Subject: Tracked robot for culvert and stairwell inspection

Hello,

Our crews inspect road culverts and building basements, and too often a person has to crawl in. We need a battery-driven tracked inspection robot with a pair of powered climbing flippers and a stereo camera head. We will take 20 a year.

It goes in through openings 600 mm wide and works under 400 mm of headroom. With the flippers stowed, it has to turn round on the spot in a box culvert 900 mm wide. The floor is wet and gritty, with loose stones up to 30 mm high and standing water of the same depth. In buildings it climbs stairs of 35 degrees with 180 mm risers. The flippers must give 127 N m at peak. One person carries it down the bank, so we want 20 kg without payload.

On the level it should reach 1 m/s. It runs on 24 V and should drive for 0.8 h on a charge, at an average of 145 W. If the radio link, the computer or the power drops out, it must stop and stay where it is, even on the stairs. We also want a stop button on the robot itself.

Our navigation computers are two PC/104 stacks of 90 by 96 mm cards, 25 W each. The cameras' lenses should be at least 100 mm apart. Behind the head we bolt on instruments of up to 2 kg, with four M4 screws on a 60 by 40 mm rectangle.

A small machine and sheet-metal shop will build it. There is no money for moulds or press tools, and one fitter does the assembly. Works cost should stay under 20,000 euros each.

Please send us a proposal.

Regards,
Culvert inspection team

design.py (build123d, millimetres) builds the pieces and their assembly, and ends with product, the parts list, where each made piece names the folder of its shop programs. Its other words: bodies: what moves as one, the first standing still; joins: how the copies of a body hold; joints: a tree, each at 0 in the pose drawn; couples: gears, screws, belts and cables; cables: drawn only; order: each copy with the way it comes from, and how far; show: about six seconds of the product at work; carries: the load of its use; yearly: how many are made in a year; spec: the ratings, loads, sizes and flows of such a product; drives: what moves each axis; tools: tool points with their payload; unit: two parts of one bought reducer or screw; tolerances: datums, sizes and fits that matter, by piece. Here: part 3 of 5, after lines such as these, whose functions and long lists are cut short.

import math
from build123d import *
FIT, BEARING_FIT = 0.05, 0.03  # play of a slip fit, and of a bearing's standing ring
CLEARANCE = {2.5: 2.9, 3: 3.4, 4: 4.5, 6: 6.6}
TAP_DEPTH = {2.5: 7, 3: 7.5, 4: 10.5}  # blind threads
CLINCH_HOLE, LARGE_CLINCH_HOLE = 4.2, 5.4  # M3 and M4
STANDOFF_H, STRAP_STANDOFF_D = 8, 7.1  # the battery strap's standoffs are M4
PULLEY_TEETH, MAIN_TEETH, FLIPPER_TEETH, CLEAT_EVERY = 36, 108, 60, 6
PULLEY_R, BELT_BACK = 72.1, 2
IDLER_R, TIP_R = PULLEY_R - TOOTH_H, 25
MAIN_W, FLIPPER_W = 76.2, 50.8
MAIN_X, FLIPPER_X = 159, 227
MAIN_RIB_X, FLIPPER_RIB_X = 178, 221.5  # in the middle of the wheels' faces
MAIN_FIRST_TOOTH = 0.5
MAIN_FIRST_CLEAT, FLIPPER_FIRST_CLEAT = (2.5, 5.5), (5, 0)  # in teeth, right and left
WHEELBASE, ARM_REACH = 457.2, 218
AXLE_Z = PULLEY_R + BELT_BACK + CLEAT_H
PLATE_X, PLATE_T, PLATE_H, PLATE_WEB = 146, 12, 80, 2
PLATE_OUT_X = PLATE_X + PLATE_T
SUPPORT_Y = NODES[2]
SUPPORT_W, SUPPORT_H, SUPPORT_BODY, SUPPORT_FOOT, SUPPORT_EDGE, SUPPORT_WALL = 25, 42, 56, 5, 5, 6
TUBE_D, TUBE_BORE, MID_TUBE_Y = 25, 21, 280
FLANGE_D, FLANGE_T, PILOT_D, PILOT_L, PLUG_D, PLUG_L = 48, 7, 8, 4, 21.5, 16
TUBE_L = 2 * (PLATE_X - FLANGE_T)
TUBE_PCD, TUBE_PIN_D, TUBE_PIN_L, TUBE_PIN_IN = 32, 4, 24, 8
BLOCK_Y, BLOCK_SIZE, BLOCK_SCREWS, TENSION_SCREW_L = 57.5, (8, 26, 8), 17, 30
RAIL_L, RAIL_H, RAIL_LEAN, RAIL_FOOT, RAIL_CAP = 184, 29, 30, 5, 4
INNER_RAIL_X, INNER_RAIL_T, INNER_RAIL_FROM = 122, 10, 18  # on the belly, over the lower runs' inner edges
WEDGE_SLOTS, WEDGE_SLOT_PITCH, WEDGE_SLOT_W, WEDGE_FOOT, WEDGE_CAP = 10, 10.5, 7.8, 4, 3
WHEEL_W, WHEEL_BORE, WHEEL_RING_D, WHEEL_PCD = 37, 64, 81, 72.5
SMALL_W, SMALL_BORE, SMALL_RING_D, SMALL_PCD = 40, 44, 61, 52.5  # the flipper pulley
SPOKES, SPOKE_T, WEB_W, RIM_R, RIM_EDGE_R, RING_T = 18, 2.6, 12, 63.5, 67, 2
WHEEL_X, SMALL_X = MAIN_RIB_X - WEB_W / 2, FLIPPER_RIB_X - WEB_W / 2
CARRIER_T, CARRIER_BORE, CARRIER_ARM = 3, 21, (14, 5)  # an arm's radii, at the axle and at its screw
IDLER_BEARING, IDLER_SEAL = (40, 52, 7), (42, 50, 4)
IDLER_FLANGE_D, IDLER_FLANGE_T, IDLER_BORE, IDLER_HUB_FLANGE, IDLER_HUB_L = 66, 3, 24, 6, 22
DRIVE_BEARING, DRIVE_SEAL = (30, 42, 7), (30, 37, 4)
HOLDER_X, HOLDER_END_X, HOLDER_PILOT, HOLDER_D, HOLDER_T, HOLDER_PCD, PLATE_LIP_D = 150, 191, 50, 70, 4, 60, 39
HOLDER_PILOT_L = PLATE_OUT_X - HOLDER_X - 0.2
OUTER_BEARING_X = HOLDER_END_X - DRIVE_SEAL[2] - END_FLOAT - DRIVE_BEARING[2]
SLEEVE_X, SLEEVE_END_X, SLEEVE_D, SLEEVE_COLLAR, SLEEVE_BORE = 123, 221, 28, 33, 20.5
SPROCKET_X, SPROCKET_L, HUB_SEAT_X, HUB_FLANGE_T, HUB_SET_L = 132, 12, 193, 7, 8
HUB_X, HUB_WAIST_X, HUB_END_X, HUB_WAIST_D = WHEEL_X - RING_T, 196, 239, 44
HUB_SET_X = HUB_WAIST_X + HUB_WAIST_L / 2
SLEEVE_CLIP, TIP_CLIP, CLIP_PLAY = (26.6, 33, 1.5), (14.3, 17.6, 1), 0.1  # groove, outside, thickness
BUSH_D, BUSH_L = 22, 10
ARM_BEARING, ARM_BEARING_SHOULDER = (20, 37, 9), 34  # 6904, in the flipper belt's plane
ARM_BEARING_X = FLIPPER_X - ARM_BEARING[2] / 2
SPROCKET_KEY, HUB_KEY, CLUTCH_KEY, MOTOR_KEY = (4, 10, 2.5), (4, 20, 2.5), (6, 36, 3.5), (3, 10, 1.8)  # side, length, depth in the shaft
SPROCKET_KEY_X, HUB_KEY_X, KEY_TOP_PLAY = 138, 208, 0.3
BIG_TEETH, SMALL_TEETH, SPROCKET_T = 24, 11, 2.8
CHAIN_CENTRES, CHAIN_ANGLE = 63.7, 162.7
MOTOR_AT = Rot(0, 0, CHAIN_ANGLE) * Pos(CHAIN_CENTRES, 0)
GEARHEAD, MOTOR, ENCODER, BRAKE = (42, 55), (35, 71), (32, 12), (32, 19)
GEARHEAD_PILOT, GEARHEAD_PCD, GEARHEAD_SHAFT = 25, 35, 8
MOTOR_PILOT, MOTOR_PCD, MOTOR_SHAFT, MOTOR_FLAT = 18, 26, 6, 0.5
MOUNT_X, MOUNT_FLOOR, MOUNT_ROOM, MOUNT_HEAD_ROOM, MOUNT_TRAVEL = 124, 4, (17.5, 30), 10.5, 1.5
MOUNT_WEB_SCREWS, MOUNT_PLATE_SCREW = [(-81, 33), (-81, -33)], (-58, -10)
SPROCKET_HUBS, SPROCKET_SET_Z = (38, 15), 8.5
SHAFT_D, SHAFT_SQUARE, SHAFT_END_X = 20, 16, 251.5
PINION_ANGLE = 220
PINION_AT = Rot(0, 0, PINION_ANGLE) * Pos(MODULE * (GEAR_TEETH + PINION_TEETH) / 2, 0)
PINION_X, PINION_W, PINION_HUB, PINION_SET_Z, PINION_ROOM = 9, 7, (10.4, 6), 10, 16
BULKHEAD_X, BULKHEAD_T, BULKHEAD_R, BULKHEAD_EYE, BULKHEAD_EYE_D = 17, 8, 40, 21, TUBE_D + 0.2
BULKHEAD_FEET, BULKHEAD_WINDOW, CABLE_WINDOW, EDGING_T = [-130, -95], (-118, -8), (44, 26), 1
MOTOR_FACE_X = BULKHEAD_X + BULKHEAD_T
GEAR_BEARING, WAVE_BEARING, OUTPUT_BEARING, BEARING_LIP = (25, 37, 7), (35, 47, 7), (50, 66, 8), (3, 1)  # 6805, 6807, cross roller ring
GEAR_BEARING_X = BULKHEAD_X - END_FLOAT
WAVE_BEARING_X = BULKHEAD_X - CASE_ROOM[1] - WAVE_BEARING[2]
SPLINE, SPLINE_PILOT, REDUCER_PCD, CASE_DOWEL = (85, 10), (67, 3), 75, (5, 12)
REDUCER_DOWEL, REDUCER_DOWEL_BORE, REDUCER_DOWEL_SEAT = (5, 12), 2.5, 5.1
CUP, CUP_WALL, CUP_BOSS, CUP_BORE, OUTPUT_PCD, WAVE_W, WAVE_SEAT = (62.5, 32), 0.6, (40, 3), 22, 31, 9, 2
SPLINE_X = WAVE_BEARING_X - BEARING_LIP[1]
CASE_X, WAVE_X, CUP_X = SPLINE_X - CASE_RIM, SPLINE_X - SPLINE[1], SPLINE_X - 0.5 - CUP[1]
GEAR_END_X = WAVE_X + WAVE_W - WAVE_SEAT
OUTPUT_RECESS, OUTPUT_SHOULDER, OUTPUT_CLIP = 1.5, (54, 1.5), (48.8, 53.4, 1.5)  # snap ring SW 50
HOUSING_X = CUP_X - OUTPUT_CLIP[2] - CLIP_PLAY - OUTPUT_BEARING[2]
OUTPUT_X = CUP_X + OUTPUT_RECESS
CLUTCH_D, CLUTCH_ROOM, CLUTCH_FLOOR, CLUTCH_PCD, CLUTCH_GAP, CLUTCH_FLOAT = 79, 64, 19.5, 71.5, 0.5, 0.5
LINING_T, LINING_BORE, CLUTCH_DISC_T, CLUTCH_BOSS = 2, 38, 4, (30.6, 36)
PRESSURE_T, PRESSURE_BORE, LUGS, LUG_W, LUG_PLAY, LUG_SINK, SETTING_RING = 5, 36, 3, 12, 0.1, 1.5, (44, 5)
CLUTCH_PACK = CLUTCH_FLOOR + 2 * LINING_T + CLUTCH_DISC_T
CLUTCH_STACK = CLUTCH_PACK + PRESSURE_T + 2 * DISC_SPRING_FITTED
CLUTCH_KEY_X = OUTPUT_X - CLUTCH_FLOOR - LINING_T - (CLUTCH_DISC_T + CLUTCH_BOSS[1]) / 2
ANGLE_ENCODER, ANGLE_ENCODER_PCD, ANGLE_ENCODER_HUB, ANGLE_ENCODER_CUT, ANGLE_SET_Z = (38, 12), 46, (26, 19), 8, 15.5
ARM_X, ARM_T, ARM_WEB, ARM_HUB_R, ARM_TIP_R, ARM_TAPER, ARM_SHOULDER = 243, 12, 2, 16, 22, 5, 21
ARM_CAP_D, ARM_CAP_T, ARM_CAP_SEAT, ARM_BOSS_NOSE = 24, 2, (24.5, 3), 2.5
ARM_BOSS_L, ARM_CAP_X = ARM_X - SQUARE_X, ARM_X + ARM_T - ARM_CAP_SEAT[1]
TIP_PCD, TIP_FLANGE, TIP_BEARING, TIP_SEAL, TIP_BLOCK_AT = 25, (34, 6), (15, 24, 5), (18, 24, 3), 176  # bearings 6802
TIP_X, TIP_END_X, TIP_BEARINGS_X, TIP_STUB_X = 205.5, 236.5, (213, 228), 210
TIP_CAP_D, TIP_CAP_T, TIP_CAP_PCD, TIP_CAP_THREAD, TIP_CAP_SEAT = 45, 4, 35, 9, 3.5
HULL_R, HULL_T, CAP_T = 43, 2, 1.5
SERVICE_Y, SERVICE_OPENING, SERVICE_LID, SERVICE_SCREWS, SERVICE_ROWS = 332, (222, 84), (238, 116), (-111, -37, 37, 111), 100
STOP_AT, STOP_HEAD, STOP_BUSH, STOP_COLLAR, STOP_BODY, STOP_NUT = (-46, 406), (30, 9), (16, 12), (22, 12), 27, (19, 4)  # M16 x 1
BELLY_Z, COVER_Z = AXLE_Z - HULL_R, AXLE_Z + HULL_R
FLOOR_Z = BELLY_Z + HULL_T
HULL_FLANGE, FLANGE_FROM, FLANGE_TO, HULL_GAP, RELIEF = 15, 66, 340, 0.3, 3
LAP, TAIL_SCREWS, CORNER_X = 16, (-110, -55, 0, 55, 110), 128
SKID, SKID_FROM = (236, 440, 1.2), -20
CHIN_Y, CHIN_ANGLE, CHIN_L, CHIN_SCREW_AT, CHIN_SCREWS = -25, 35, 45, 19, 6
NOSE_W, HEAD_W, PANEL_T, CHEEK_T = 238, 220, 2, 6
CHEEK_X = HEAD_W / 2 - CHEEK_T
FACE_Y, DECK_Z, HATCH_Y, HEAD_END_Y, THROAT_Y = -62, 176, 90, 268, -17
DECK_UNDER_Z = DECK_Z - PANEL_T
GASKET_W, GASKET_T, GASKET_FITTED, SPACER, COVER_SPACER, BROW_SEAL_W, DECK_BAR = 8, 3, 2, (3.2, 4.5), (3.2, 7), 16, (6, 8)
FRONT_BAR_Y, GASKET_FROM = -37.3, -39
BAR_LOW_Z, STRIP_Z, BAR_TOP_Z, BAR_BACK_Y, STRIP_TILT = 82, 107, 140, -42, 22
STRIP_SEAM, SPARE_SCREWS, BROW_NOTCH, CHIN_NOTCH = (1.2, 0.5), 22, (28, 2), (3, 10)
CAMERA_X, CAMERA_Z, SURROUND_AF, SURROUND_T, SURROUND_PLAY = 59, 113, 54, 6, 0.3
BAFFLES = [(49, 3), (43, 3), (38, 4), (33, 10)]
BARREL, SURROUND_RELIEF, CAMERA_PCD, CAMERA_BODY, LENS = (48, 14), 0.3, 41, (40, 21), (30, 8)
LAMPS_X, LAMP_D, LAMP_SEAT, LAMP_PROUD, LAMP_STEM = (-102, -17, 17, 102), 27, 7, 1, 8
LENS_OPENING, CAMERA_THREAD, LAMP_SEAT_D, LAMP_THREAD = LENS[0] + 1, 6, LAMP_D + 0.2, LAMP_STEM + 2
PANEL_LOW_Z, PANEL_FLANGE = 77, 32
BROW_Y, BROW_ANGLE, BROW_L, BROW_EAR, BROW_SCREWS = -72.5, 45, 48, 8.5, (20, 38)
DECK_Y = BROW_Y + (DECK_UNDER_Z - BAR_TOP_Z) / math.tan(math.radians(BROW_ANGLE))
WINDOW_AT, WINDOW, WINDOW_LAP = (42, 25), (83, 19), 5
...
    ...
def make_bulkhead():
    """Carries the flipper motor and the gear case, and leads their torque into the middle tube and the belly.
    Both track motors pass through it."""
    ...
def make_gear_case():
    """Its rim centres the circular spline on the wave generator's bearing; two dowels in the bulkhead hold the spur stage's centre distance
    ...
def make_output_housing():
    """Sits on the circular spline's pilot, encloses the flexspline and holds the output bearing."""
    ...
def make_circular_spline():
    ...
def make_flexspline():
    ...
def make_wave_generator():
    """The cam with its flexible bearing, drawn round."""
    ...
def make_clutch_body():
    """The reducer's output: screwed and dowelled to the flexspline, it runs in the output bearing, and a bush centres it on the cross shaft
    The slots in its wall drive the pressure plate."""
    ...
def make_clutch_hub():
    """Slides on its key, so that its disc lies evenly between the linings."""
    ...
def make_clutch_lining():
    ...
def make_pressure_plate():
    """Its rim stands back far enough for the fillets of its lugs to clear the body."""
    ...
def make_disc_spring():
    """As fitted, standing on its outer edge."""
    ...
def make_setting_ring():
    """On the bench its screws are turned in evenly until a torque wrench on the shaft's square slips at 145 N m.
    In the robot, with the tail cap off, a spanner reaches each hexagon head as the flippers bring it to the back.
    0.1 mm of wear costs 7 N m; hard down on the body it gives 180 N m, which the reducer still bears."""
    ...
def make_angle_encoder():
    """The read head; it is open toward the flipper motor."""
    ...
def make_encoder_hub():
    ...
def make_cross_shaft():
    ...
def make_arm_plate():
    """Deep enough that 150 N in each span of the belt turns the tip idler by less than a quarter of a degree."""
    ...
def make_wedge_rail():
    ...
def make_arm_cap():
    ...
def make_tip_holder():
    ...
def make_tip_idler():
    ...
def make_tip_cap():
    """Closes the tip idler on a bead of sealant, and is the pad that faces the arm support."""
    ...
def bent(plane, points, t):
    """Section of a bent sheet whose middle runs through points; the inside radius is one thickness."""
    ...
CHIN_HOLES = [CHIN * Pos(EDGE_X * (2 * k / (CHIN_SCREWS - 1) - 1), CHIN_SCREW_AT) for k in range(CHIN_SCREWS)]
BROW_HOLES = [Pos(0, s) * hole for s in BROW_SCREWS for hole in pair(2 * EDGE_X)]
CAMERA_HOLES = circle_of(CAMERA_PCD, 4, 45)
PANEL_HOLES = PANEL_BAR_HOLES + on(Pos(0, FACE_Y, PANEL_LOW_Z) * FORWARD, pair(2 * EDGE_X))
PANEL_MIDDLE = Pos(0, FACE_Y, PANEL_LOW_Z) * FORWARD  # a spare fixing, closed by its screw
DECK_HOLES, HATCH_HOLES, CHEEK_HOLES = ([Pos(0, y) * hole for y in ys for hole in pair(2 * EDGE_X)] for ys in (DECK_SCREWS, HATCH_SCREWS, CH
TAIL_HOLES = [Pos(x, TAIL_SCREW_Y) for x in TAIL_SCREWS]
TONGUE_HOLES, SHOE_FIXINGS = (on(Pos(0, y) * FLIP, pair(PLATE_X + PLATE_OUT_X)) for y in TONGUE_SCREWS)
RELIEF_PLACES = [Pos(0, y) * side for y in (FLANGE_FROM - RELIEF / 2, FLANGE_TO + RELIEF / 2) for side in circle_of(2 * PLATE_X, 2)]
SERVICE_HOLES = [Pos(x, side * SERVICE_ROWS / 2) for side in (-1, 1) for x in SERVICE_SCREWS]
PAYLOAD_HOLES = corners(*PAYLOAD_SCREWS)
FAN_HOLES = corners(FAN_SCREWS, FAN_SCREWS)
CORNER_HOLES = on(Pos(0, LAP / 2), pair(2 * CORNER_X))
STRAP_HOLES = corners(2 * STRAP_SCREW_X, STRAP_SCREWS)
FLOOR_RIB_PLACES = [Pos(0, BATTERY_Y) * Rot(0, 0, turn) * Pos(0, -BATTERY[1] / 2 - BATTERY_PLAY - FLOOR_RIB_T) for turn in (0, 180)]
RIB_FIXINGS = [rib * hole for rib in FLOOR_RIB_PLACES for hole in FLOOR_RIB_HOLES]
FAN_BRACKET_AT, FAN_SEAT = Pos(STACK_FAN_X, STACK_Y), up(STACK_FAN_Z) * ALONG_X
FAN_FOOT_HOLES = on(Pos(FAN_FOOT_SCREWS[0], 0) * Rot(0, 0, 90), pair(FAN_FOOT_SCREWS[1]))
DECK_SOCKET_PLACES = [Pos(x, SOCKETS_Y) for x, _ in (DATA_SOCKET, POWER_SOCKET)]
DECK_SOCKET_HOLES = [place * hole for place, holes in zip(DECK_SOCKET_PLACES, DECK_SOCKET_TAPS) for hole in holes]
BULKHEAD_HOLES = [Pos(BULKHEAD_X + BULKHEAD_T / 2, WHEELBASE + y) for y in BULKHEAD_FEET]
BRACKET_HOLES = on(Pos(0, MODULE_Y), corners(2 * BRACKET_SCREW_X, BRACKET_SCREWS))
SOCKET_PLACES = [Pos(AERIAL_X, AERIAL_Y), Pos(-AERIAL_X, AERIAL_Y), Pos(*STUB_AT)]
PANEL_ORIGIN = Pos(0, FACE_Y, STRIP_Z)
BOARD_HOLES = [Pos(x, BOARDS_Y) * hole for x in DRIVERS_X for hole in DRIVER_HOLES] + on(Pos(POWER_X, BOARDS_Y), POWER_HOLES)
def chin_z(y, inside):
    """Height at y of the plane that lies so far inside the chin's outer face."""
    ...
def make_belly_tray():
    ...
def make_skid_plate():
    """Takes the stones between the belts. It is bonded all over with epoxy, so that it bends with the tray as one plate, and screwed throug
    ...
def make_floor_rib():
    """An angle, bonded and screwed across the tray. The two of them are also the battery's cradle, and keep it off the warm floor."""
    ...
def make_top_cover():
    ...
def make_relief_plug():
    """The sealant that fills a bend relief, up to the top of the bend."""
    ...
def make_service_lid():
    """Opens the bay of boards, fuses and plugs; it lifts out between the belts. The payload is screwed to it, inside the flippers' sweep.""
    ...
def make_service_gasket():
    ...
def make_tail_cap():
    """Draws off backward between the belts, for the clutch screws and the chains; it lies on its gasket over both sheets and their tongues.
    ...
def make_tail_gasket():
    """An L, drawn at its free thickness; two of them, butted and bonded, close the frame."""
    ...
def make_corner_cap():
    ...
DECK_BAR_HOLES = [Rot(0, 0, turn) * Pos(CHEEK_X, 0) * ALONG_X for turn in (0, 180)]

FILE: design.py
def make_camera_surround():
    """Seats on the end of its barrel alone, where the camera screws pull; the back of the octagon stands clear of the bar."""
    with BuildPart() as surround:
        revolve(half_section([(SURROUND_AF + 6, SURROUND_T - SURROUND_RELIEF), (BARREL[0] - 2 * FIT, BARREL[1] + SURROUND_RELIEF)], BAFFLES), Axis.Z)
        with BuildSketch():
            RegularPolygon(SURROUND_AF / 2, 8, major_radius=False, rotation=22.5)
        extrude(amount=SURROUND_T + BARREL[1], mode=Mode.INTERSECT)
        tapped(on(up(SURROUND_T + BARREL[1]), CAMERA_HOLES), 3, CAMERA_THREAD)
    return surround.part

def make_front_panel():
    own, middle = PANEL_ORIGIN.inverse(), FACE_Y + PANEL_T / 2
    knee = chin_z(middle, HULL_T + PANEL_T / 2)
    section = bent(own * Plane.YZ.location, [(middle, STRIP_Z - HULL_GAP), (middle, knee), (middle + PANEL_FLANGE * cos(CHIN_ANGLE), knee - PANEL_FLANGE * sin(CHIN_ANGLE))], PANEL_T)
    with BuildPart() as panel:
        extrude(section, CHEEK_X - HULL_GAP, both=True)
        with Locations(up(-HULL_GAP)):
            Box(NOSE_W, PANEL_T, STRIP_Z - HULL_GAP - knee - PANEL_T, align=(Align.CENTER, Align.MIN, Align.MAX))
        with BuildSketch(Plane.XZ), Locations((0, CAMERA_Z - STRIP_Z)), Locations(*pair(2 * CAMERA_X)):
            RegularPolygon(SURROUND_AF / 2 + SURROUND_PLAY, 8, major_radius=False, rotation=22.5)
        extrude(amount=PANEL_T, both=True, mode=Mode.SUBTRACT)
        drilled(on(own, PANEL_HOLES + [PANEL_MIDDLE]), CLEARANCE[3], 5)
        drilled(on(own, CHIN_HOLES[1:-1]), CLINCH_HOLE, 5)
    return panel.part


def make_brow():
    with BuildPart() as brow:
        with BuildSketch() as outline:
            Rectangle(HEAD_W + 1, BROW_L, align=(Align.CENTER, Align.MIN))
            Rectangle(NOSE_W, BROW_EAR, align=(Align.CENTER, Align.MIN))
            fillet(outline.vertices(), 1)
            with Locations(*pair(2 * CAMERA_X)):
                RectangleRounded(BROW_NOTCH[0], 2 * BROW_NOTCH[1], 1, mode=Mode.SUBTRACT)
            with Locations(WINDOW_AT):
                RectangleRounded(*WINDOW, 1, mode=Mode.SUBTRACT)
        extrude(amount=PANEL_T)
        drilled(BROW_HOLES, CLEARANCE[3])
    return brow.part


def rounded_slab(width, depth, height, corner):
    with BuildPart() as slab:
        with BuildSketch():
            RectangleRounded(width, depth, corner)
        extrude(amount=height)
    return slab.part


def make_window():
    return rounded_slab(WINDOW[0] + 2 * WINDOW_LAP, WINDOW[1] + 2 * WINDOW_LAP, PANEL_T, 3)


def make_long_pad():
    return rounded_slab(*LONG_PAD, PAD_T, 2)


def make_short_pad():
    return rounded_slab(*SHORT_PAD, PAD_T, 2)


def make_brow_seal():
    """Closes the notches over the camera surrounds."""
    return rounded_slab(2 * (CHEEK_X - HULL_GAP), BROW_SEAL_W, PAD_T, 1)


def make_lid_gasket():
    """Drawn at its free thickness; spacers round the deck screws stop the squeeze at a third."""
    with BuildPart() as gasket:
        with BuildSketch():
            with Locations((0, (GASKET_FROM + HEAD_END_Y) / 2)):
                Rectangle(HEAD_W, HEAD_END_Y - GASKET_FROM)
                RectangleRounded(HEAD_W - 2 * GASKET_W, HEAD_END_Y - GASKET_FROM - 2 * DECK_BAR[0], 1, mode=Mode.SUBTRACT)
            with Locations((0, HATCH_Y)):
                Rectangle(HEAD_W, DECK_BAR[0])
        extrude(amount=GASKET_T)
        drilled(DECK_HOLES + HATCH_HOLES, SPACER[1])
    return gasket.part


def make_deck_bar():
    """Carries the gasket under the deck's seams with the brow and with the hatch."""
    with BuildPart() as bar:
        Box(2 * CHEEK_X, *DECK_BAR)
        tapped(DECK_BAR_HOLES, 3, TAP_DEPTH[3])
    return bar.part


def make_deck():
    with BuildPart() as deck:
        with BuildSketch():
            with Locations((0, (DECK_Y + HATCH_Y) / 2)):
                RectangleRounded(HEAD_W + 1, HATCH_Y - DECK_Y - HULL_GAP, 1)
            with Locations(FAN_AT):
                RectangleRounded(*FAN_INLET, 3, mode=Mode.SUBTRACT)
            with Locations(VENTS_AT), GridLocations(VENT_PITCH, 0, 4, 1):
                SlotOverall(*VENT, rotation=90, mode=Mode.SUBTRACT)
        extrude(amount=PANEL_T)
        drilled(DECK_HOLES + on(Pos(0, DOME_Y), pair(DOME_SCREWS)) + on(Pos(*FAN_AT), FAN_HOLES), CLEARANCE[3])
        drilled(SOCKET_PLACES[:2] + [Pos(0, DOME_Y + DOME_SCREWS / 2)], AERIAL_HOLE)
    return deck.part


def make_hatch():
    with BuildPart() as hatch:
        with BuildSketch():
            with Locations((0, (HATCH_Y + HEAD_END_Y) / 2)):
                RectangleRounded(HEAD_W + 1, HEAD_END_Y - HATCH_Y, 1)
        extrude(amount=PANEL_T)
        drilled(HATCH_HOLES, CLEARANCE[3])
        drilled(DECK_SOCKET_PLACES, SOCKET_NECK[0] + 0.5)
        drilled(DECK_SOCKET_HOLES, CLEARANCE[2.5])
        drilled(BRACKET_HOLES, CLINCH_HOLE)
        for at, d in ((STUB_AT, AERIAL_HOLE), (MAIN_SWITCH_AT, SWITCH_BUSH[0] + 0.3), (RESET_AT, SWITCH_BUSH[0] + 0.3), (CHARGE_AT, JACK_THREAD + 0.3)):
            drilled([Pos(*at)], d)
    return hatch.part


def module_half(height):
    with BuildPart() as half:
        with BuildSketch():
            RectangleRounded(MODULE_W, MODULE_D, 3)
        extrude(amount=height)
        chamfer(half.edges().group_by(Axis.Z)[-1] + half.edges().group_by(Axis.Z)[0], MODULE_EDGE)
        with BuildSketch(Plane.XY.offset(MODULE_WALL)):
            RectangleRounded(MODULE_W - 2 * MODULE_END, MODULE_D - 2 * MODULE_WALL, 5.5)
        extrude(amount=height, mode=Mode.SUBTRACT)
    return half.part


MODULE_SIDE_HOLES = [Rot(0, 0, turn) * Pos(MODULE_W / 2, d, DECK_Z + BRACKET_SCREW_Z - MODULE_Z) * ALONG_X for turn in (0, 180) for d in (-BRACKET_SCREWS / 2, BRACKET_SCREWS / 2)]
MODULE_LEAD_HOLES = [Pos(x, -MODULE_D / 2, MODULE_LEAD_Z) * FORWARD for x in MODULE_LEADS]


def make_module_tray():
    half = module_half(MODULE_TRAY_H)
    with BuildPart() as tray:
        add(half)
        tapped(on(up(MODULE_TRAY_H), corners(*MODULE_LID_SCREWS)), 3, MODULE_LID_THREAD)
        drilled(MODULE_SIDE_HOLES, 3, MODULE_END + 1)  # M3
        drilled(pair(INERTIAL_SCREWS), CLEARANCE[3])
        drilled(MODULE_LEAD_HOLES, MODULE_LEAD_D, MODULE_WALL + 1)
    return tray.part


def make_module_lid():
    half = module_half(MODULE_LID_H)
    with BuildPart() as lid:
        add(half)
        drilled(corners(*MODULE_LID_SCREWS), CLEARANCE[3])
    return lid.part


def make_module_bracket():
    upright = (MODULE_W + PANEL_T) / 2
    section = bent(Plane.XZ, [(upright + PANEL_T / 2 - BRACKET_FOOT, PANEL_T / 2), (upright, PANEL_T / 2), (upright, BRACKET_H)], PANEL_T)
    with BuildPart() as bracket:
        extrude(section, MODULE_D / 2 + 4, both=True)
        for y in (-BRACKET_SCREWS / 2, BRACKET_SCREWS / 2):
            drilled([Pos(BRACKET_SCREW_X, y), Pos(upright, y, BRACKET_SCREW_Z) * ALONG_X], CLEARANCE[3])
    return bracket.part


def make_battery_strap():
    """Its legs hold the pack sideways, and two tabs fore and aft; the pack's pull loop stands through its window."""
    side, end = (size / 2 + BATTERY_PLAY + PANEL_T / 2 for size in BATTERY[:2])
    top = BATTERY_Z + BATTERY[2] + FOAM_FITTED - BOARD_Z + PANEL_T / 2
    leg = [(STRAP_SCREW_X + STRAP_EDGE, PANEL_T / 2), (side, PANEL_T / 2), (side, top)]
    legs, tabs = (bent(plane, half + [(-u, z) for u, z in half[::-1]], PANEL_T) for plane, half in ((Plane.XZ, leg), (Plane.YZ, [(end, top - STRAP_TAB[1]), (end, top)])))
    with BuildPart() as strap:
        extrude(legs, STRAP_W / 2, both=True)
        extrude(tabs, STRAP_TAB[0] / 2, both=True)
        fillet(strap.edges().filter_by(Axis.Z).sort_by_distance((0, 0, top))[:4], STRAP_EDGE)
        with BuildSketch(Plane.XY.offset(top)):
            RectangleRounded(PULL_LOOP[0] + 6, PULL_LOOP[1] + 6, 3)
        extrude(amount=PANEL_T, both=True, mode=Mode.SUBTRACT)
        drilled(STRAP_HOLES, CLEARANCE[4] + 0.4)
    return strap.part


def make_battery_pad():
    """Drawn at its free thickness; the strap squeezes it by a quarter."""
    return rounded_slab(FOAM_W, STRAP_W, FOAM_T, 3)


def make_heat_spreader():
    """Bonded to the tray with thermal epoxy; it takes 16 of a stack's 25 W from the processor's heat plate, through a soft pad."""
    return rounded_slab(*SPREADER, 4)


def make_fan_bracket():
    """Its fan blows between the cards of both stacks."""
    width, foot = FAN_BRACKET
    section = bent(Plane.XZ, [(foot, PANEL_T / 2), (PANEL_T / 2, PANEL_T / 2), (PANEL_T / 2, STACK_FAN_Z + width / 2)], PANEL_T)
    with BuildPart() as bracket:
        extrude(section, width / 2, both=True)
        drilled([FAN_SEAT], FAN_OPENING)
        drilled(on(FAN_SEAT, FAN_HOLES) + FAN_FOOT_HOLES, CLEARANCE[3])
    return bracket.part


def make_board_insulator():
    """Lies between the power board's pins and the tray."""
    sheet = rounded_slab(*POWER_BOARD, INSULATOR_T, 1)
    with BuildPart() as insulator:
        add(sheet)
        drilled(POWER_HOLES, CLINCH_HOLE + 0.4)
    return insulator.part


def bare_board(size, holes):
    with BuildPart() as board:
        Box(*size, BOARD_T, align=ON_BASE)
        drilled(holes, BOARD_HOLE_D)
    return board.part


def make_driver_board():
    return bare_board(DRIVER_BOARD, DRIVER_HOLES)


def make_power_board():
    blank = bare_board(POWER_BOARD, POWER_HOLES)
    with BuildPart() as board:
        add(blank)
        drilled([Pos(*FUSE_AT)], FUSE_PEG_D)
    return board.part


# ---------------------------------------------------------------- Bought units

def make_camera():
    with BuildPart() as camera:
        with BuildSketch():
            RectangleRounded(CAMERA_BODY[0], CAMERA_BODY[0], 3)
        extrude(amount=CAMERA_BODY[1])
        with BuildSketch(Plane.XZ):
            with BuildLine():
                rim = Polyline((0, -LENS[1] - 1), (0, 0), (LENS[0] / 2, 0), (LENS[0] / 2, -LENS[1]), (13, -LENS[1]), (11, 2.5 - LENS[1]), (9, 2.5 - LENS[1]))
                TangentArc(rim @ 0, rim @ 1, tangent=(1, 0))
            make_face()
        revolve(axis=Axis.Z)
        drilled(CAMERA_HOLES, CLEARANCE[3])
    return camera.part


def make_lamp():
    with BuildPart() as lamp:
        Cylinder(LAMP_D / 2, LAMP_SEAT + LAMP_PROUD, align=ON_BASE)
        fillet(lamp.edges().sort_by(Axis.Z)[-1], 0.8)
        Cylinder(3, LAMP_STEM, align=HANGING)
    return lamp.part


def make_side_unit(length, height, thickness):
    """A boxed radio or receiver, with two tapped holes in the face that lies on the cheek."""
    with BuildPart() as box:
        with BuildSketch():
            RectangleRounded(length, height, 2)
        extrude(amount=-thickness)
        drilled(pair(UNIT_SCREWS), 3, 8)
    return box.part


def make_ranger():
    """Its two eyes look along -x through the window."""
    reach = CHEEK_X - WINDOW_AT[0]
    with BuildPart() as ranger:
        Box(UNIT_SCREWS + 10, 10, reach, align=HANGING)
        with Locations((*RANGER_AT, -reach)):
            Box(*RANGER, WINDOW[0])
            with Locations(*[Pos(-RANGER[0] / 2, 0, z) * ALONG_X for z in (-24, 24)]):
                Cylinder(7, 4)
        drilled(pair(UNIT_SCREWS), 3, 8)
    return ranger.part


def make_dome():
    with BuildPart() as dome:
        with BuildSketch():
            RectangleRounded(*DOME[:2], DOME_CORNER)
        extrude(amount=DOME[2])
        fillet(dome.edges().group_by(Axis.Z)[-1], DOME_EDGE)
        drilled(pair(DOME_SCREWS), 3, 8)
    return dome.part


def make_aerial_socket():
    return turned([(4, SOCKET_TAIL - SOCKET_NUT[1]), SOCKET_NUT, (SOCKET_D, PANEL_T + SOCKET_H)])


def make_aerial(length, d):
    grip = SOCKET_H - SOCKET_NUT[1]
    with BuildPart() as aerial:
        revolve(half_section([(8, grip + 2), (d, length - SOCKET_H - 2)]), Axis.Z)
        drilled([Pos()], SOCKET_D, grip)
    return aerial.part


def make_whip_tip():
    with BuildPart() as tip:
        Cylinder(WHIP_TIP[0] / 2, WHIP_TIP[1], align=ON_BASE)
        fillet(tip.edges().sort_by(Axis.Z)[-1], 3)
    return tip.part


def make_nut(bore, across, height):
    with BuildPart() as nut:
        with BuildSketch():
            RegularPolygon(across / 2, 6, major_radius=False)
            Circle(bore / 2, mode=Mode.SUBTRACT)
        extrude(amount=height)
    return nut.part


def socket_flange(width, inset=0):
    return width + 2 * (SOCKET_RIM - inset), SOCKET_BODY[0] + 2 * (SOCKET_RIM - inset), SOCKET_RIM


def make_deck_socket(width, taps):
    """A potted flange socket with its keyed plug in it. Two screws from inside draw its plinth down on the hatch, within the gasket."""
    with BuildPart() as socket:
        with BuildSketch():
            RectangleRounded(*socket_flange(width, SOCKET_SEAL[0]))
        extrude(amount=SOCKET_SEAL_FITTED)
        with BuildSketch(Plane.XY.offset(SOCKET_SEAL_FITTED)):
            RectangleRounded(*socket_flange(width))
        extrude(amount=SOCKET_FLANGE_T)
        with Locations(up(SOCKET_SEAL_FITTED)):
            Box(width, SOCKET_BODY[0], SOCKET_BODY[1] - SOCKET_SEAL_FITTED, align=ON_BASE)
        Cylinder(SOCKET_NECK[0] / 2, SOCKET_NECK[1], align=HANGING)
        with Locations((0, -SOCKET_BODY[0] / 2, 6)), GridLocations(4, 0, int(width / 4) - 1, 1):
            Box(1.6, 2, 4, mode=Mode.SUBTRACT)
        drilled(taps, 2.5, TAP_DEPTH[2.5])
    return socket.part


def make_socket_gasket(width):
    """Drawn at its free thickness; the flange squeezes it by a fifth."""
    with BuildPart() as gasket:
        with BuildSketch():
            RectangleRounded(*socket_flange(width))
            RectangleRounded(*socket_flange(width, SOCKET_SEAL[0]), mode=Mode.SUBTRACT)
        extrude(amount=SOCKET_SEAL[1])
    return gasket.part


def make_vent_mesh():
    with BuildPart() as mesh:
        with BuildSketch():
            RectangleRounded(FAN[0], FAN[0], 3)
        extrude(amount=-MESH_T)
        drilled(FAN_HOLES, CLEARANCE[3])
    return mesh.part


def make_fan():
    with BuildPart() as fan:
        with BuildSketch():
            RectangleRounded(FAN[0], FAN[0], 3)
            Circle(FAN_OPENING / 2, mode=Mode.SUBTRACT)
            Circle(9)
            with PolarLocations(13.5, 7):
                Rectangle(11, 4)
        extrude(amount=-FAN[1])
        drilled(FAN_HOLES, CLEARANCE[3])
    return fan.part


def make_computer():
    """Four PC/104 cards on their spacers: the processor, lowest and with its heat plate underneath, then supply, frame grabber, input and output."""
    levels = [STACK_FOOT + k * STACK_PITCH for k in range(STACK_CARDS)]
    with BuildPart() as stack:
        with Locations(*STACK_HOLES):
            Cylinder(3, levels[-1] + 4, align=ON_BASE)
        with Locations(*[up(z) for z in levels]):
            Box(*STACK, BOARD_T, align=ON_BASE)
            with Locations((-14, -8), (22, -14)):
                Box(26, 26, 7, align=ON_BASE)
        with Locations(up(STACK_FOOT)), GridLocations(0, HEADERS_APART, 1, 2):
            Box(*HEADER, levels[-1], align=ON_BASE)
        with Locations(up(STACK_FOOT)):
            Box(*HEAT_PLATE, align=HANGING)
        drilled(STACK_HOLES, 3, 8)
    return stack.part


def make_switch(knob_d, height):
    with BuildPart() as switch:
        Box(8, 13, 10, align=HANGING)
        Cylinder(SWITCH_BUSH[0] / 2, SWITCH_BUSH[1], align=ON_BASE)
        Cylinder(knob_d / 2, height, align=ON_BASE)
        fillet(switch.edges().sort_by(Axis.Z)[-1], 1)
    return switch.part


def make_stop_button():
    """A mushroom head on its collar; the bush and the contact block hang under the cover."""
    with BuildPart() as button:
        with Locations(up(STOP_COLLAR[1])):
            Cylinder(STOP_HEAD[0] / 2, STOP_HEAD[1], align=ON_BASE)
        fillet(button.edges().sort_by(Axis.Z)[-1], 5)
        Cylinder(STOP_COLLAR[0] / 2, STOP_COLLAR[1], align=ON_BASE)
        Cylinder(STOP_BUSH[0] / 2, STOP_BUSH[1], align=HANGING)
        Cylinder(STOP_BUSH[0] / 2 - 1, STOP_BODY, align=HANGING)
    return button.part


def make_charge_jack():
    with BuildPart() as jack:
        Cylinder(JACK_FLANGE[0] / 2, JACK_FLANGE[1], align=ON_BASE)
        Cylinder(JACK_THREAD / 2, 8, align=HANGING)
        Cylinder(3.25, 13, align=HANGING)
        Hole(JACK_BORE / 2, 9)
    return jack.part


def make_jack_cap():
    with BuildPart() as cap:
        Cylinder(JACK_BORE / 2, 4, align=HANGING)
        Hole(1.5)
        Cylinder(JACK_FLANGE[0] / 2 + 0.5, 1.5, align=ON_BASE)
    return cap.part


def make_inertial_unit():
    with BuildPart() as box:
        Box(*INERTIAL, align=ON_BASE)
        drilled(pair(INERTIAL_SCREWS), 3, 8)
    return box.part


def make_grommet():
    return turned([GROMMET_LIP, (MODULE_LEAD_D, MODULE_WALL), GROMMET_LIP], [(GROMMET_BORE, MODULE_WALL + 2 * GROMMET_LIP[1])])


def make_battery():
    """Fourteen 21700 cells lie in a case with their protection board, under a webbing pull loop.
    The XT60 socket faces the power board when the tray's stud finds its pocket beside the cells."""
    cells, (length, width, height) = rounded_slab(*BATTERY, 16), PULL_LOOP
    with BuildPart() as pack:
        add(cells)
        with BuildSketch(Plane.XZ), Locations((0, BATTERY[2])):
            SlotOverall(length, 2 * height)
            SlotOverall(length - 2 * WEBBING_T, 2 * (height - WEBBING_T), mode=Mode.SUBTRACT)
        extrude(amount=width / 2, both=True)
        drilled([Pos(*BATTERY_KEY_AT)], BATTERY_KEY_ROOM, BATTERY_KEY[1])
        with Locations((BATTERY_SOCKET_X, BATTERY_SOCKET_Y, BATTERY[2])):
            Box(*BATTERY_SOCKET, align=(Align.CENTER, Align.MAX, Align.MIN))
    return pack.part


def make_window_edging():
    with BuildPart() as edging:
        with BuildSketch():
            SlotOverall(*CABLE_WINDOW)
            SlotOverall(*[size - 2 * EDGING_T for size in CABLE_WINDOW], mode=Mode.SUBTRACT)
        extrude(amount=BULKHEAD_T / 2 + EDGING_T, both=True)
    return edging.part


def make_screw(kind, size, length):
    with BuildPart() as screw:
        Cylinder(size / 2, length, align=HANGING)
        if kind == "ISO4762":
            Cylinder({2.5: 4.5, 3: 5.5, 4: 7}[size] / 2, size, align=ON_BASE)
        elif kind == "ISO7380":
            Cone(0.95 * size, 0.45 * size, 0.55 * size, align=ON_BASE)
        elif kind == "TAPPING":
            Cylinder(0.95 * size, 0.83 * size, align=ON_BASE)
        elif kind == "ISO10642":
            Cone(size / 2, 1.12 * size, 0.62 * size, align=HANGING)
        elif kind == "ISO4017":
            with BuildSketch():
                RegularPolygon(0.875 * size, 6, major_radius=False, rotation=30)
            extrude(amount=0.7 * size)
    return screw.part


def make_clinch_nut(size, shank, d, height):
    with BuildPart() as nut:
        Cylinder(d / 2, height, align=ON_BASE)
        Cylinder(shank / 2, 0.9, align=HANGING)
        Hole(size / 2)
    return nut.part


def make_bearing(bore, d, width):
    split = bore + 0.32 * (d - bore)
    return plain_ring(bore, split, width), turned([(d, width)], [(split + 0.1, width)], 0.3)


def make_circlip(clip):
    with BuildPart() as ring:
        with BuildSketch():
            Circle(clip[1] / 2)
            Circle(clip[0] / 2, mode=Mode.SUBTRACT)
            Rectangle(clip[1], 2, align=(Align.MIN, Align.CENTER), mode=Mode.SUBTRACT)
        extrude(amount=clip[2])
    return ring.part


# ---------------------------------------------------------------- Assembly

SCREWS = {
    "Rail screw": "ISO4762 M3x10", "Support screw": "ISO4762 M3x12", "Block screw": "ISO4762 M3x16", "Tension screw": f"ISO4026 M4x{TENSION_SCREW_L}",
    "Tube screw": "ISO4762 M4x20", "Idler clamp screw": "ISO4762 M4x55", "Retaining screw": "ISO7380 M2.5x8", "Idler wheel screw": "ISO7380 M4x20",
    "Holder screw": "ISO4762 M4x12", "Main pulley screw": "ISO7380 M4x20", "Flipper pulley screw": "ISO7380 M4x20",
    "Mount web screw": "ISO4762 M4x10", "Mount plate screw": "ISO4762 M4x20", "Gearmotor screw": "ISO10642 M4x10", "Sprocket set screw": "ISO4026 M3x3",
    "Reducer screw": "ISO4762 M4x45", "Gear screw": "ISO4762 M3x12", "Flipper motor screw": "ISO10642 M3x12", "Pinion set screw": "ISO4026 M3x3",
    "Output screw": "ISO4762 M4x12", "Clutch screw": "ISO4017 M4x14", "Encoder screw": "ISO4762 M2.5x6",
    "Encoder set screw": "ISO4026 M3x3", "Arm screw": "ISO7380 M4x10", "Wedge screw": "ISO4762 M3x10", "Tip screw": "ISO7380 M3x18",
    "Tip cap screw": "ISO10642 M3x12", "Hull screw": "ISO4762 M3x16", "Bulkhead screw": "ISO7380 M4x12", "Cap screw": "ISO7380 M3x6",
    "Cheek screw": "ISO7380 M3x8", "Back wall screw": "ISO7380 M3x12", "Bar screw": "ISO4762 M3x20", "Camera screw": "ISO4762 M3x30",
    "Panel screw": "ISO7380 M3x8", "Chin screw": "ISO7380 M3x6", "Brow screw": "ISO7380 M3x8", "Deck screw": "ISO7380 M3x10",
    "Unit screw": "ISO7380 M3x12", "Dome screw": "ISO7380 M3x8", "Fan screw": "ISO7380 M3x25", "Bracket screw": "ISO7380 M3x6",
    "Module screw": "ISO7380 M3x8", "Lid screw": "ISO7380 M3x25", "Inertial screw": "ISO7380 M3x8", "Board screw": "ISO7380 M3x8",
    "Strap screw": "ISO7380 M4x8", "Computer screw": "ISO7380 M3x10", "Service screw": "ISO7380 M3x8", "Deck bar screw": "ISO7380 M3x12",
    "Hub set screw": f"ISO4026 M6x{HUB_SET_L}", "Tail screw": "ISO7380 M3x8", "Payload screw": "ISO7380 M4x6", "Spare screw": "ISO7380 M3x6",
    "Tongue screw": "ISO7380 M3x8", "Rib screw": "ISO7380 M3x10", "Fan foot screw": "ISO7380 M3x10", "Stack fan screw": "ISO7380 M3x18", "Socket screw": "ISO7380 M2.5x8",
    "Inner rail screw": "ISO4762 M3x10", "Nose shoe screw": "TAPPING 2.9x16", "Tail shoe screw": "ISO7380 M3x12",
}

SIDES = [Plane((0, 0, AXLE_Z), x_dir=(0, 1, 0), z_dir=(s, 0, 0)).location for s in (1, -1)]
SHAFT = SIDES[0] * DRIVE_AXLE
ARM = DRIVE_AXLE * Rot(0, 0, 180)
TIP = ARM * Pos(ARM_REACH, 0)
GEARMOTOR = DRIVE_AXLE * Pos(MOTOR_AT.position) * up(MOUNT_X)
CLUTCH = SHAFT * up(OUTPUT_X) * FLIP
MOTOR_FACE = SHAFT * up(MOTOR_FACE_X)
BELLY, FLOOR, SKID_FACE = up(BELLY_Z), up(FLOOR_Z), up(BELLY_Z - SKID[2])
STACK_FAN = FLOOR * FAN_BRACKET_AT * FAN_SEAT
COVER = up(COVER_Z) * Rot(0, 180, 0)
SERVICE = Pos(0, SERVICE_Y, COVER_Z)
FAN_TOP = Pos(*FAN_AT, DECK_UNDER_Z - MESH_T - FAN_GAP)
STOP = Pos(*STOP_AT, COVER_Z)
TAIL = Pos(0, WHEELBASE, AXLE_Z)
BLOCK_PLACES = [Pos(BLOCK_Y, 0, PLATE_OUT_X), ARM * Pos(TIP_BLOCK_AT, 0, ARM_X) * FLIP]
MODULE_AT = Pos(0, MODULE_Y, MODULE_Z)
MODULE_TOP = MODULE_AT * up(MODULE_TRAY_H + MODULE_LID_H)
UNIT_PLACES = [Pos(0, y, z - AXLE_Z) * side * up(CHEEK_X) for side in SIDES for y, z in zip(UNITS_Y, UNITS_Z)]
WELD_UPSET = 0.04


def cleat_places(firsts, teeth, idler_r, distance, x):
    return [side * DRIVE_AXLE * belt_place(first + k, idler_r, distance) * Pos(BELT_BACK - WELD_UPSET, 0, x)
            for side, first in zip(SIDES, firsts) for k in range(0, teeth, CLEAT_EVERY)]


MAIN_CLEATS = cleat_places(MAIN_FIRST_CLEAT, MAIN_TEETH, IDLER_R, WHEELBASE, MAIN_X)
FLIPPER_CLEATS = cleat_places(FLIPPER_FIRST_CLEAT, FLIPPER_TEETH, TIP_R, ARM_REACH, FLIPPER_X)


def both(base, places=(Pos(),)):
    """The same places on the right side, then on the left."""
    return [side * base * place for side in SIDES for place in places]


def copies(piece, places):
    return [place * piece for place in places]


def screws(name, places):
    kind, size = SCREWS[name].split()
    return copies(make_screw(kind, *map(float, size.lstrip("M").split("x"))), places)


if __name__ == "__main__":
    drive_inner, drive_outer = make_bearing(*DRIVE_BEARING)
    idler_inner, idler_outer = make_bearing(*IDLER_BEARING)
    tip_inner, tip_outer = make_bearing(*TIP_BEARING)
    arm_inner, arm_outer = make_bearing(*ARM_BEARING)
    gear_inner, gear_outer = make_bearing(*GEAR_BEARING)
    wave_inner, wave_outer = make_bearing(*WAVE_BEARING)
    output_inner, output_outer = make_bearing(*OUTPUT_BEARING)
    drive_bearings = both(DRIVE_AXLE, [up(HOLDER_X), up(OUTER_BEARING_X)])
    idler_bearings = both(up(WHEEL_X), [Pos(), up(IDLER_HUB_L - IDLER_BEARING[2])])
    tip_bearings = both(TIP, [up(x) for x in TIP_BEARINGS_X])
    tubes = [Pos(), Pos(MID_TUBE_Y, 0)]
    wheel_face, hub_face, ring_face = up(WHEEL_X + WEB_W), up(WHEEL_X + IDLER_HUB_L), up(WHEEL_X + IDLER_HUB_L + RING_T)
    motor_sprocket = DRIVE_AXLE * MOTOR_AT * up(SPROCKET_X)
    pinion = SHAFT * PINION_AT
    gear = SHAFT * Rot(0, 0, PINION_ANGLE)
    hull_holes = [place for below in (True, False) for place in both(Pos(), HULL_HOLES) if (place.position.Z < AXLE_Z) == below]
    clinch_nut, lock_nut = make_clinch_nut(3, CLINCH_HOLE, 6.3, 1.5), make_nut(3, 5.5, 4)
    tail_holes = [sheet * hole * FLIP for sheet in (BELLY, COVER) for hole in TAIL_HOLES]
    tension_tips = [Pos(IDLER_FLANGE_D / 2, 0, PLATE_OUT_X + BLOCK_SIZE[2] / 2), Pos(WHEELBASE - ARM_REACH + TIP_FLANGE[0] / 2, 0, ARM_X - BLOCK_SIZE[2] / 2)]
    reducer_dowels = on(SHAFT * up(SPLINE_X - REDUCER_DOWEL[1] / 2), REDUCER_DOWEL_HOLES) + on(CLUTCH * up(OUTPUT_RECESS - CUP_BOSS[1]), OUTPUT_DOWEL_HOLES)
    data_socket, power_socket = on(up(DECK_Z), DECK_SOCKET_PLACES)
    assembly = Compound(children=[
        *copies(make_side_plate(), both(up(PLATE_X))),  # Side plate
        *copies(make_cross_tube(), on(SIDES[0] * up(-TUBE_L / 2), tubes)),  # Cross tube

        *copies(make_tube_flange(), both(up(PLATE_X + PILOT_L) * FLIP, tubes)),  # Tube flange
        *copies(turned([(TUBE_PIN_D, TUBE_PIN_L)]), both(Pos(-TUBE_PIN_L / 2, 0, TUBE_L / 2 - TUBE_PIN_IN), [tube * ALONG_X for tube in tubes])),  # Tube pin
        *copies(make_main_rail(), both(up(PLATE_X), RAIL_PLACES)),  # Main rail
        *screws("Rail screw", both(up(PLATE_X), [rail * hole * up(RAIL_FOOT) for rail in RAIL_PLACES for hole in RAIL_HOLES])),  # Rail screw
        *copies(make_arm_support(), both(Pos(SUPPORT_Y, 0, PLATE_OUT_X))),  # Arm support
        *screws("Support screw", both(Pos(SUPPORT_Y, 0, PLATE_OUT_X + SUPPORT_FOOT), NODE_HOLES)),  # Support screw
        *copies(make_tension_block(), both(Pos(), BLOCK_PLACES)),  # Tension block
        *screws("Block screw", both(Pos(), [block * up(BLOCK_SIZE[2]) * hole for block in BLOCK_PLACES for hole in BLOCK_HOLES])),  # Block screw
        *screws("Tension screw", both(Pos(), [tip * ALONG_X * up(TENSION_SCREW_L) for tip in tension_tips])),  # Tension screw
        *screws("Tube screw", both(Pos(MID_TUBE_Y, 0, PLATE_OUT_X), TUBE_HOLES)),  # Tube screw

        *copies(make_shoe_carrier(), both(up(PLATE_OUT_X))),  # Shoe carrier
        *copies(make_nose_shoe(), both(up(INNER_RAIL_X))),  # Nose shoe
        *screws("Nose shoe screw", both(up(PLATE_OUT_X + CARRIER_T), NOSE_SHOE_HOLES)),  # Nose shoe screw
        *copies(make_idler_holder(), both(up(PLATE_OUT_X + CARRIER_T))),  # Idler holder
        *copies(idler_inner, idler_bearings),  # Idler bearing inner
        *copies(idler_outer, idler_bearings),  # Idler bearing outer
        *copies(make_idler_spacer(), both(up(WHEEL_X + IDLER_BEARING[2]))),  # Idler spacer
        *copies(plain_ring(*IDLER_SEAL), both(up(WHEEL_X - IDLER_HUB_FLANGE))),  # Idler seal
        *copies(make_idler_hub(), both(up(WHEEL_X - IDLER_HUB_FLANGE))),  # Idler hub
        *copies(make_idler_wheel(), both(up(MAIN_RIB_X - WHEEL_W / 2))),  # Idler wheel
        *copies(make_wheel_ring(), both(Pos(), [wheel_face, DRIVE_AXLE * up(HUB_X)])),  # Wheel ring
        *screws("Idler wheel screw", both(wheel_face * up(RING_T), WHEEL_HOLES)),  # Idler wheel screw
        *copies(make_retaining_ring(), both(hub_face)),  # Retaining ring
        *screws("Retaining screw", both(ring_face, RETAINING_RING_HOLES)),  # Retaining screw
        *copies(make_idler_cap(), both(hub_face)),  # Idler cap
        *screws("Idler clamp screw", both(ring_face, TUBE_HOLES)),  # Idler clamp screw

        *copies(make_drive_holder(), both(DRIVE_AXLE * up(PLATE_OUT_X - HOLDER_PILOT_L))),  # Drive holder
        *screws("Holder screw", both(DRIVE_AXLE * up(PLATE_OUT_X + HOLDER_T), HOLDER_HOLES)),  # Holder screw
        *copies(drive_inner, drive_bearings),  # Drive bearing inner
        *copies(drive_outer, drive_bearings),  # Drive bearing outer
        *copies(plain_ring(*DRIVE_SEAL), both(DRIVE_AXLE, [up(x - DRIVE_SEAL[2]) for x in (HOLDER_END_X, HUB_END_X)])),  # Drive seal
        *copies(make_drive_sleeve(), both(DRIVE_AXLE * up(SLEEVE_X))),  # Drive sleeve
        *copies(turned([(BUSH_D, BUSH_L)], [(SHAFT_D + FIT, BUSH_L)]), both(DRIVE_AXLE * up(SLEEVE_X)) + [CLUTCH * up(CLUTCH_FLOOR - BUSH_L)]),  # Shaft bush
        *copies(arm_inner, both(DRIVE_AXLE * up(ARM_BEARING_X))),  # Arm bearing inner
        *copies(arm_outer, both(DRIVE_AXLE * up(ARM_BEARING_X))),  # Arm bearing outer
        *copies(make_circlip(SLEEVE_CLIP), both(DRIVE_AXLE * up(SPROCKET_X - SLEEVE_CLIP[2]))),  # Sleeve circlip
        *copies(make_key(SPROCKET_KEY), both(DRIVE_AXLE * key_place(SLEEVE_D, SPROCKET_KEY, SPROCKET_KEY_X))),  # Sprocket key
        *copies(make_key(HUB_KEY), both(DRIVE_AXLE * key_place(SLEEVE_D, HUB_KEY, HUB_KEY_X))),  # Hub key
        *copies(make_drive_hub(), both(DRIVE_AXLE * up(HUB_X))),  # Drive hub
        *screws("Hub set screw", both(DRIVE_AXLE * key_place(SLEEVE_D, HUB_KEY, HUB_SET_X) * up(HUB_KEY[0] + HUB_SET_L))),  # Hub set screw
        *copies(make_main_pulley(), both(DRIVE_AXLE * up(MAIN_RIB_X - WHEEL_W / 2))),  # Main pulley
        *screws("Main pulley screw", both(DRIVE_AXLE * up(HUB_X) * FLIP, WHEEL_HOLES)),  # Main pulley screw
        *copies(make_flipper_pulley(), both(DRIVE_AXLE * up(FLIPPER_RIB_X - SMALL_W / 2))),  # Flipper pulley
        *copies(make_pulley_ring(), both(DRIVE_AXLE * up(SMALL_X + WEB_W))),  # Pulley ring
        *screws("Flipper pulley screw", both(DRIVE_AXLE * up(SMALL_X + WEB_W + RING_T), SMALL_HOLES)),  # Flipper pulley screw
        *copies(make_sleeve_sprocket(), both(DRIVE_AXLE * up(SPROCKET_X))),  # Sleeve sprocket
        *copies(make_motor_sprocket(), both(motor_sprocket)),  # Motor sprocket
        *screws("Sprocket set screw", both(motor_sprocket * up(SPROCKET_SET_Z) * Rot(0, -90, 0) * up(GEARHEAD_SHAFT / 2 + 3))),  # Sprocket set screw
        *copies(make_chain(), both(DRIVE_AXLE * Rot(0, 0, CHAIN_ANGLE - 180) * up(SPROCKET_X + SPROCKET_T / 2))),  # Chain
        *copies(make_motor_mount(), both(DRIVE_AXLE * up(MOUNT_X))),  # Motor mount
        *screws("Mount web screw", both(DRIVE_AXLE, [Pos(*at, PLATE_X + PLATE_WEB) for at in MOUNT_WEB_SCREWS])),  # Mount web screw
        *screws("Mount plate screw", both(DRIVE_AXLE * Pos(*MOUNT_PLATE_SCREW, PLATE_OUT_X))),  # Mount plate screw
        *copies(make_motor_case([GEARHEAD, MOTOR, ENCODER], GEARHEAD_SHAFT, GEARHEAD_PILOT, GEARHEAD_HOLES, 4), both(GEARMOTOR)),  # Gearmotor
        *copies(make_gearmotor_shaft(), both(GEARMOTOR * Rot(0, 0, CHAIN_ANGLE))),  # Gearmotor shaft
        *screws("Gearmotor screw", both(GEARMOTOR * up(MOUNT_FLOOR), GEARHEAD_HOLES)),  # Gearmotor screw
        *copies(make_belt(IDLER_R, WHEELBASE, MAIN_W, MAIN_TEETH, MAIN_FIRST_TOOTH, MAIN_RIB_X - MAIN_X), both(DRIVE_AXLE * up(MAIN_X))),  # Main belt
        *copies(make_main_cleat(), MAIN_CLEATS),  # Main cleat

        SHAFT * make_cross_shaft(),  # Cross shaft-1
        SHAFT * up(BULKHEAD_X) * make_bulkhead(),  # Bulkhead-1
        SHAFT * Pos(*BULKHEAD_WINDOW, BULKHEAD_X + BULKHEAD_T / 2) * make_window_edging(),  # Grommet edging-1
        SHAFT * up(WAVE_X - SPLINE_PILOT[1]) * make_circular_spline(),  # Circular spline-1
        SHAFT * up(CUP_X) * make_flexspline(),  # Flexspline-1
        gear * up(WAVE_X) * make_wave_generator(),  # Wave generator-1
        SHAFT * up(HOUSING_X) * make_output_housing(),  # Output housing-1
        SHAFT * up(HOUSING_X) * output_inner,  # Output bearing inner-1
        SHAFT * up(HOUSING_X) * output_outer,  # Output bearing outer-1
        SHAFT * up(HOUSING_X + OUTPUT_BEARING[2]) * make_circlip(OUTPUT_CLIP),  # Output circlip-1
        SHAFT * up(WAVE_BEARING_X) * wave_inner,  # Wave bearing inner-1
        SHAFT * up(WAVE_BEARING_X) * wave_outer,  # Wave bearing outer-1
        SHAFT * up(GEAR_BEARING_X) * gear_inner,  # Gear bearing inner-1
        SHAFT * up(GEAR_BEARING_X) * gear_outer,  # Gear bearing outer-1
        *screws("Reducer screw", on(MOTOR_FACE, REDUCER_HOLES)),  # Reducer screw
        *copies(turned([REDUCER_DOWEL], [(REDUCER_DOWEL_BORE, REDUCER_DOWEL[1])]), reducer_dowels),  # Reducer dowel
        *copies(turned([CASE_DOWEL]), on(SHAFT * up(BULKHEAD_X - CASE_DOWEL[1] / 2), CASE_DOWEL_HOLES)),  # Case dowel
        gear * up(GEAR_END_X) * make_spur_gear(),  # Spur gear-1
        *screws("Gear screw", on(gear * up(WAVE_X) * FLIP, GEAR_HOLES)),  # Gear screw
        pinion * up(PINION_X) * make_pinion(),  # Pinion-1
        *screws("Pinion set screw", [pinion * up(PINION_X + PINION_SET_Z) * ALONG_X * up(MOTOR_SHAFT / 2 - MOTOR_FLAT + 3)]),  # Pinion set screw
        SHAFT * up(CASE_X) * make_gear_case(),  # Gear case-1
        MOTOR_FACE * Pos(PINION_AT.position) * FLIP * make_motor_case([MOTOR, ENCODER], MOTOR_SHAFT, MOTOR_PILOT, MOTOR_HOLES, 3),  # Flipper motor-1
        MOTOR_FACE * PINION_AT * FLIP * make_flipper_rotor(),  # Flipper rotor-1
        *screws("Flipper motor screw", on(SHAFT * up(BULKHEAD_X), MOTOR_SEATS)),  # Flipper motor screw
        CLUTCH * make_clutch_body(),  # Clutch body-1
        *screws("Output screw", on(SHAFT * up(CUP_X + CUP_BOSS[1]), OUTPUT_HOLES)),  # Output screw
        *copies(make_clutch_lining(), on(CLUTCH, [up(CLUTCH_FLOOR), up(CLUTCH_PACK - LINING_T)])),  # Clutch lining
        CLUTCH * up(CLUTCH_FLOOR + LINING_T) * make_clutch_hub(),  # Clutch hub-1
        SHAFT * key_place(SHAFT_D, CLUTCH_KEY, CLUTCH_KEY_X) * make_key(CLUTCH_KEY),  # Clutch key-1
        CLUTCH * up(CLUTCH_PACK) * make_pressure_plate(),  # Pressure plate-1
        *copies(make_disc_spring(), on(CLUTCH, [up(CLUTCH_PACK + PRESSURE_T), up(CLUTCH_STACK) * FLIP])),  # Clutch spring
        CLUTCH * up(CLUTCH_STACK) * make_setting_ring(),  # Setting ring-1
        *screws("Clutch screw", on(CLUTCH * up(CLUTCH_STACK + SETTING_RING[1]), CLUTCH_HOLES)),  # Clutch screw
        MOTOR_FACE * make_angle_encoder(),  # Angle encoder-1
        MOTOR_FACE * up(0.5) * make_encoder_hub(),  # Encoder hub-1
        *screws("Encoder screw", on(MOTOR_FACE * up(2), ANGLE_ENCODER_HOLES)),  # Encoder screw
        *screws("Encoder set screw", [MOTOR_FACE * up(0.5 + ANGLE_SET_Z) * ALONG_X * up(ANGLE_ENCODER_HUB[0] / 2)]),  # Encoder set screw

        *copies(make_arm_plate(), both(ARM * up(ARM_X))),  # Arm plate
        *copies(make_arm_cap(), both(ARM * up(ARM_CAP_X))),  # Arm cap
        *screws("Arm screw", both(ARM * up(ARM_CAP_X + ARM_CAP_T))),  # Arm screw
        *copies(make_wedge_rail(), both(ARM * up(ARM_X), WEDGE_PLACES)),  # Wedge rail
        *screws("Wedge screw", both(ARM * up(ARM_X), [rail * hole * up(WEDGE_FOOT) for rail in WEDGE_PLACES for hole in WEDGE_HOLES])),  # Wedge screw
        *copies(make_tip_holder(), both(TIP * up(TIP_STUB_X))),  # Tip holder
        *screws("Tip screw", both(TIP * up(ARM_X + ARM_T), TIP_HOLES)),  # Tip screw
        *copies(tip_inner, tip_bearings),  # Tip bearing inner
        *copies(tip_outer, tip_bearings),  # Tip bearing outer
        *copies(plain_ring(*TIP_SEAL), both(TIP * up(TIP_END_X - TIP_SEAL[2]))),  # Tip seal
        *copies(make_circlip(TIP_CLIP), both(TIP * up(TIP_BEARINGS_X[0] - TIP_CLIP[2]))),  # Tip circlip
        *copies(make_tip_idler(), both(TIP * up(TIP_X - TIP_CAP_SEAT))),  # Tip idler
        *copies(make_tip_cap(), both(TIP * up(TIP_X) * FLIP)),  # Tip cap
        *screws("Tip cap screw", both(TIP * up(TIP_X - TIP_CAP_T) * FLIP, TIP_CAP_HOLES)),  # Tip cap screw
        *copies(make_belt(TIP_R, ARM_REACH, FLIPPER_W, FLIPPER_TEETH, 0, FLIPPER_RIB_X - FLIPPER_X), both(DRIVE_AXLE * up(FLIPPER_X))),  # Flipper belt
        *copies(make_flipper_cleat(), FLIPPER_CLEATS),  # Flipper cleat

        BELLY * make_belly_tray(),  # Belly tray-1
        SKID_FACE * make_skid_plate(),  # Skid plate-1
        *copies(make_floor_rib(), on(FLOOR, FLOOR_RIB_PLACES)),  # Floor rib
        *screws("Rib screw", [SKID_FACE * hole * FLIP for hole in RIB_FIXINGS]),  # Rib screw
        *copies(lock_nut, on(up(BATTERY_Z), RIB_FIXINGS)),  # Rib nut
        *copies(make_inner_rail(), on(BELLY, INNER_RAIL_PLACES)),  # Inner rail
        *screws("Inner rail screw", [BELLY * hole * up(RAIL_FOOT) for hole in INNER_RAIL_FIXINGS]),  # Inner rail screw
        *copies(clinch_nut, [FLOOR * hole * FLIP for hole in INNER_RAIL_FIXINGS]),  # Inner rail nut
        *copies(make_tail_shoe(), both(DRIVE_AXLE * up(INNER_RAIL_X))),  # Tail shoe
        *screws("Tail shoe screw", both(DRIVE_AXLE * up(INNER_RAIL_X), TAIL_SHOE_HOLES)),  # Tail shoe screw
        COVER * make_top_cover(),  # Top cover-1
        *copies(make_relief_plug(), on(BELLY, RELIEF_PLACES) + on(COVER, RELIEF_PLACES)),  # Relief plug
        SERVICE * make_service_gasket(),  # Service gasket-1
        SERVICE * up(GASKET_FITTED) * make_service_lid(),  # Service lid-1
        *screws("Service screw", on(SERVICE * up(GASKET_FITTED + HULL_T), SERVICE_HOLES)),  # Service screw
        *copies(clinch_nut, on(SERVICE * up(-HULL_T) * FLIP, SERVICE_HOLES)),  # Service nut
        *copies(make_clinch_nut(4, LARGE_CLINCH_HOLE, 7.9, 2), on(SERVICE * up(GASKET_FITTED) * FLIP, PAYLOAD_HOLES)),  # Payload nut
        *screws("Payload screw", on(SERVICE * up(GASKET_FITTED + HULL_T), PAYLOAD_HOLES)),  # Payload screw
        STOP * make_stop_button(),  # Stop button-1
        STOP * up(-HULL_T) * FLIP * make_nut(STOP_BUSH[0], *STOP_NUT),  # Stop nut-1
        *copies(plain_ring(*COVER_SPACER, GASKET_FITTED), on(SERVICE, SERVICE_HOLES) + tail_holes),  # Cover spacer
        *copies(make_tail_gasket(), [TAIL, TAIL * Rot(0, 180, 0)]),  # Tail gasket
        TAIL * make_tail_cap(),  # Tail cap-1
        *screws("Tail screw", [hole * up(GASKET_FITTED + CAP_T) for hole in tail_holes]),  # Tail screw
        *copies(make_corner_cap(), on(up(AXLE_Z) * FLIP, pair(2 * CORNER_X))),  # Corner cap
        *screws("Hull screw", [hole * up(PLATE_OUT_X) for hole in hull_holes]),  # Hull screw
        *screws("Tongue screw", on(BELLY, TONGUE_HOLES) + on(COVER, TONGUE_HOLES)),  # Tongue screw
        *copies(clinch_nut, [hole * up(PLATE_X - HULL_T) * FLIP for hole in hull_holes]),  # Flange nut
        *copies(clinch_nut, [hole * FLIP * up(HULL_T) for hole in tail_holes]),  # Tail nut
        *copies(clinch_nut, [hole * sheet * up(2 * HULL_T) for hole in CORNER_HOLES for sheet in (BELLY, COVER)]),  # Corner nut
        *screws("Cap screw", [sheet * hole * FLIP for sheet in (BELLY, COVER) for hole in CORNER_HOLES]),  # Cap screw
        *screws("Bulkhead screw", [SKID_FACE * hole * FLIP for hole in BULKHEAD_HOLES]),  # Bulkhead screw
        *copies(plain_ring(3, CLINCH_HOLE, STANDOFF_H), on(BELLY, BOARD_HOLES)),  # Standoff
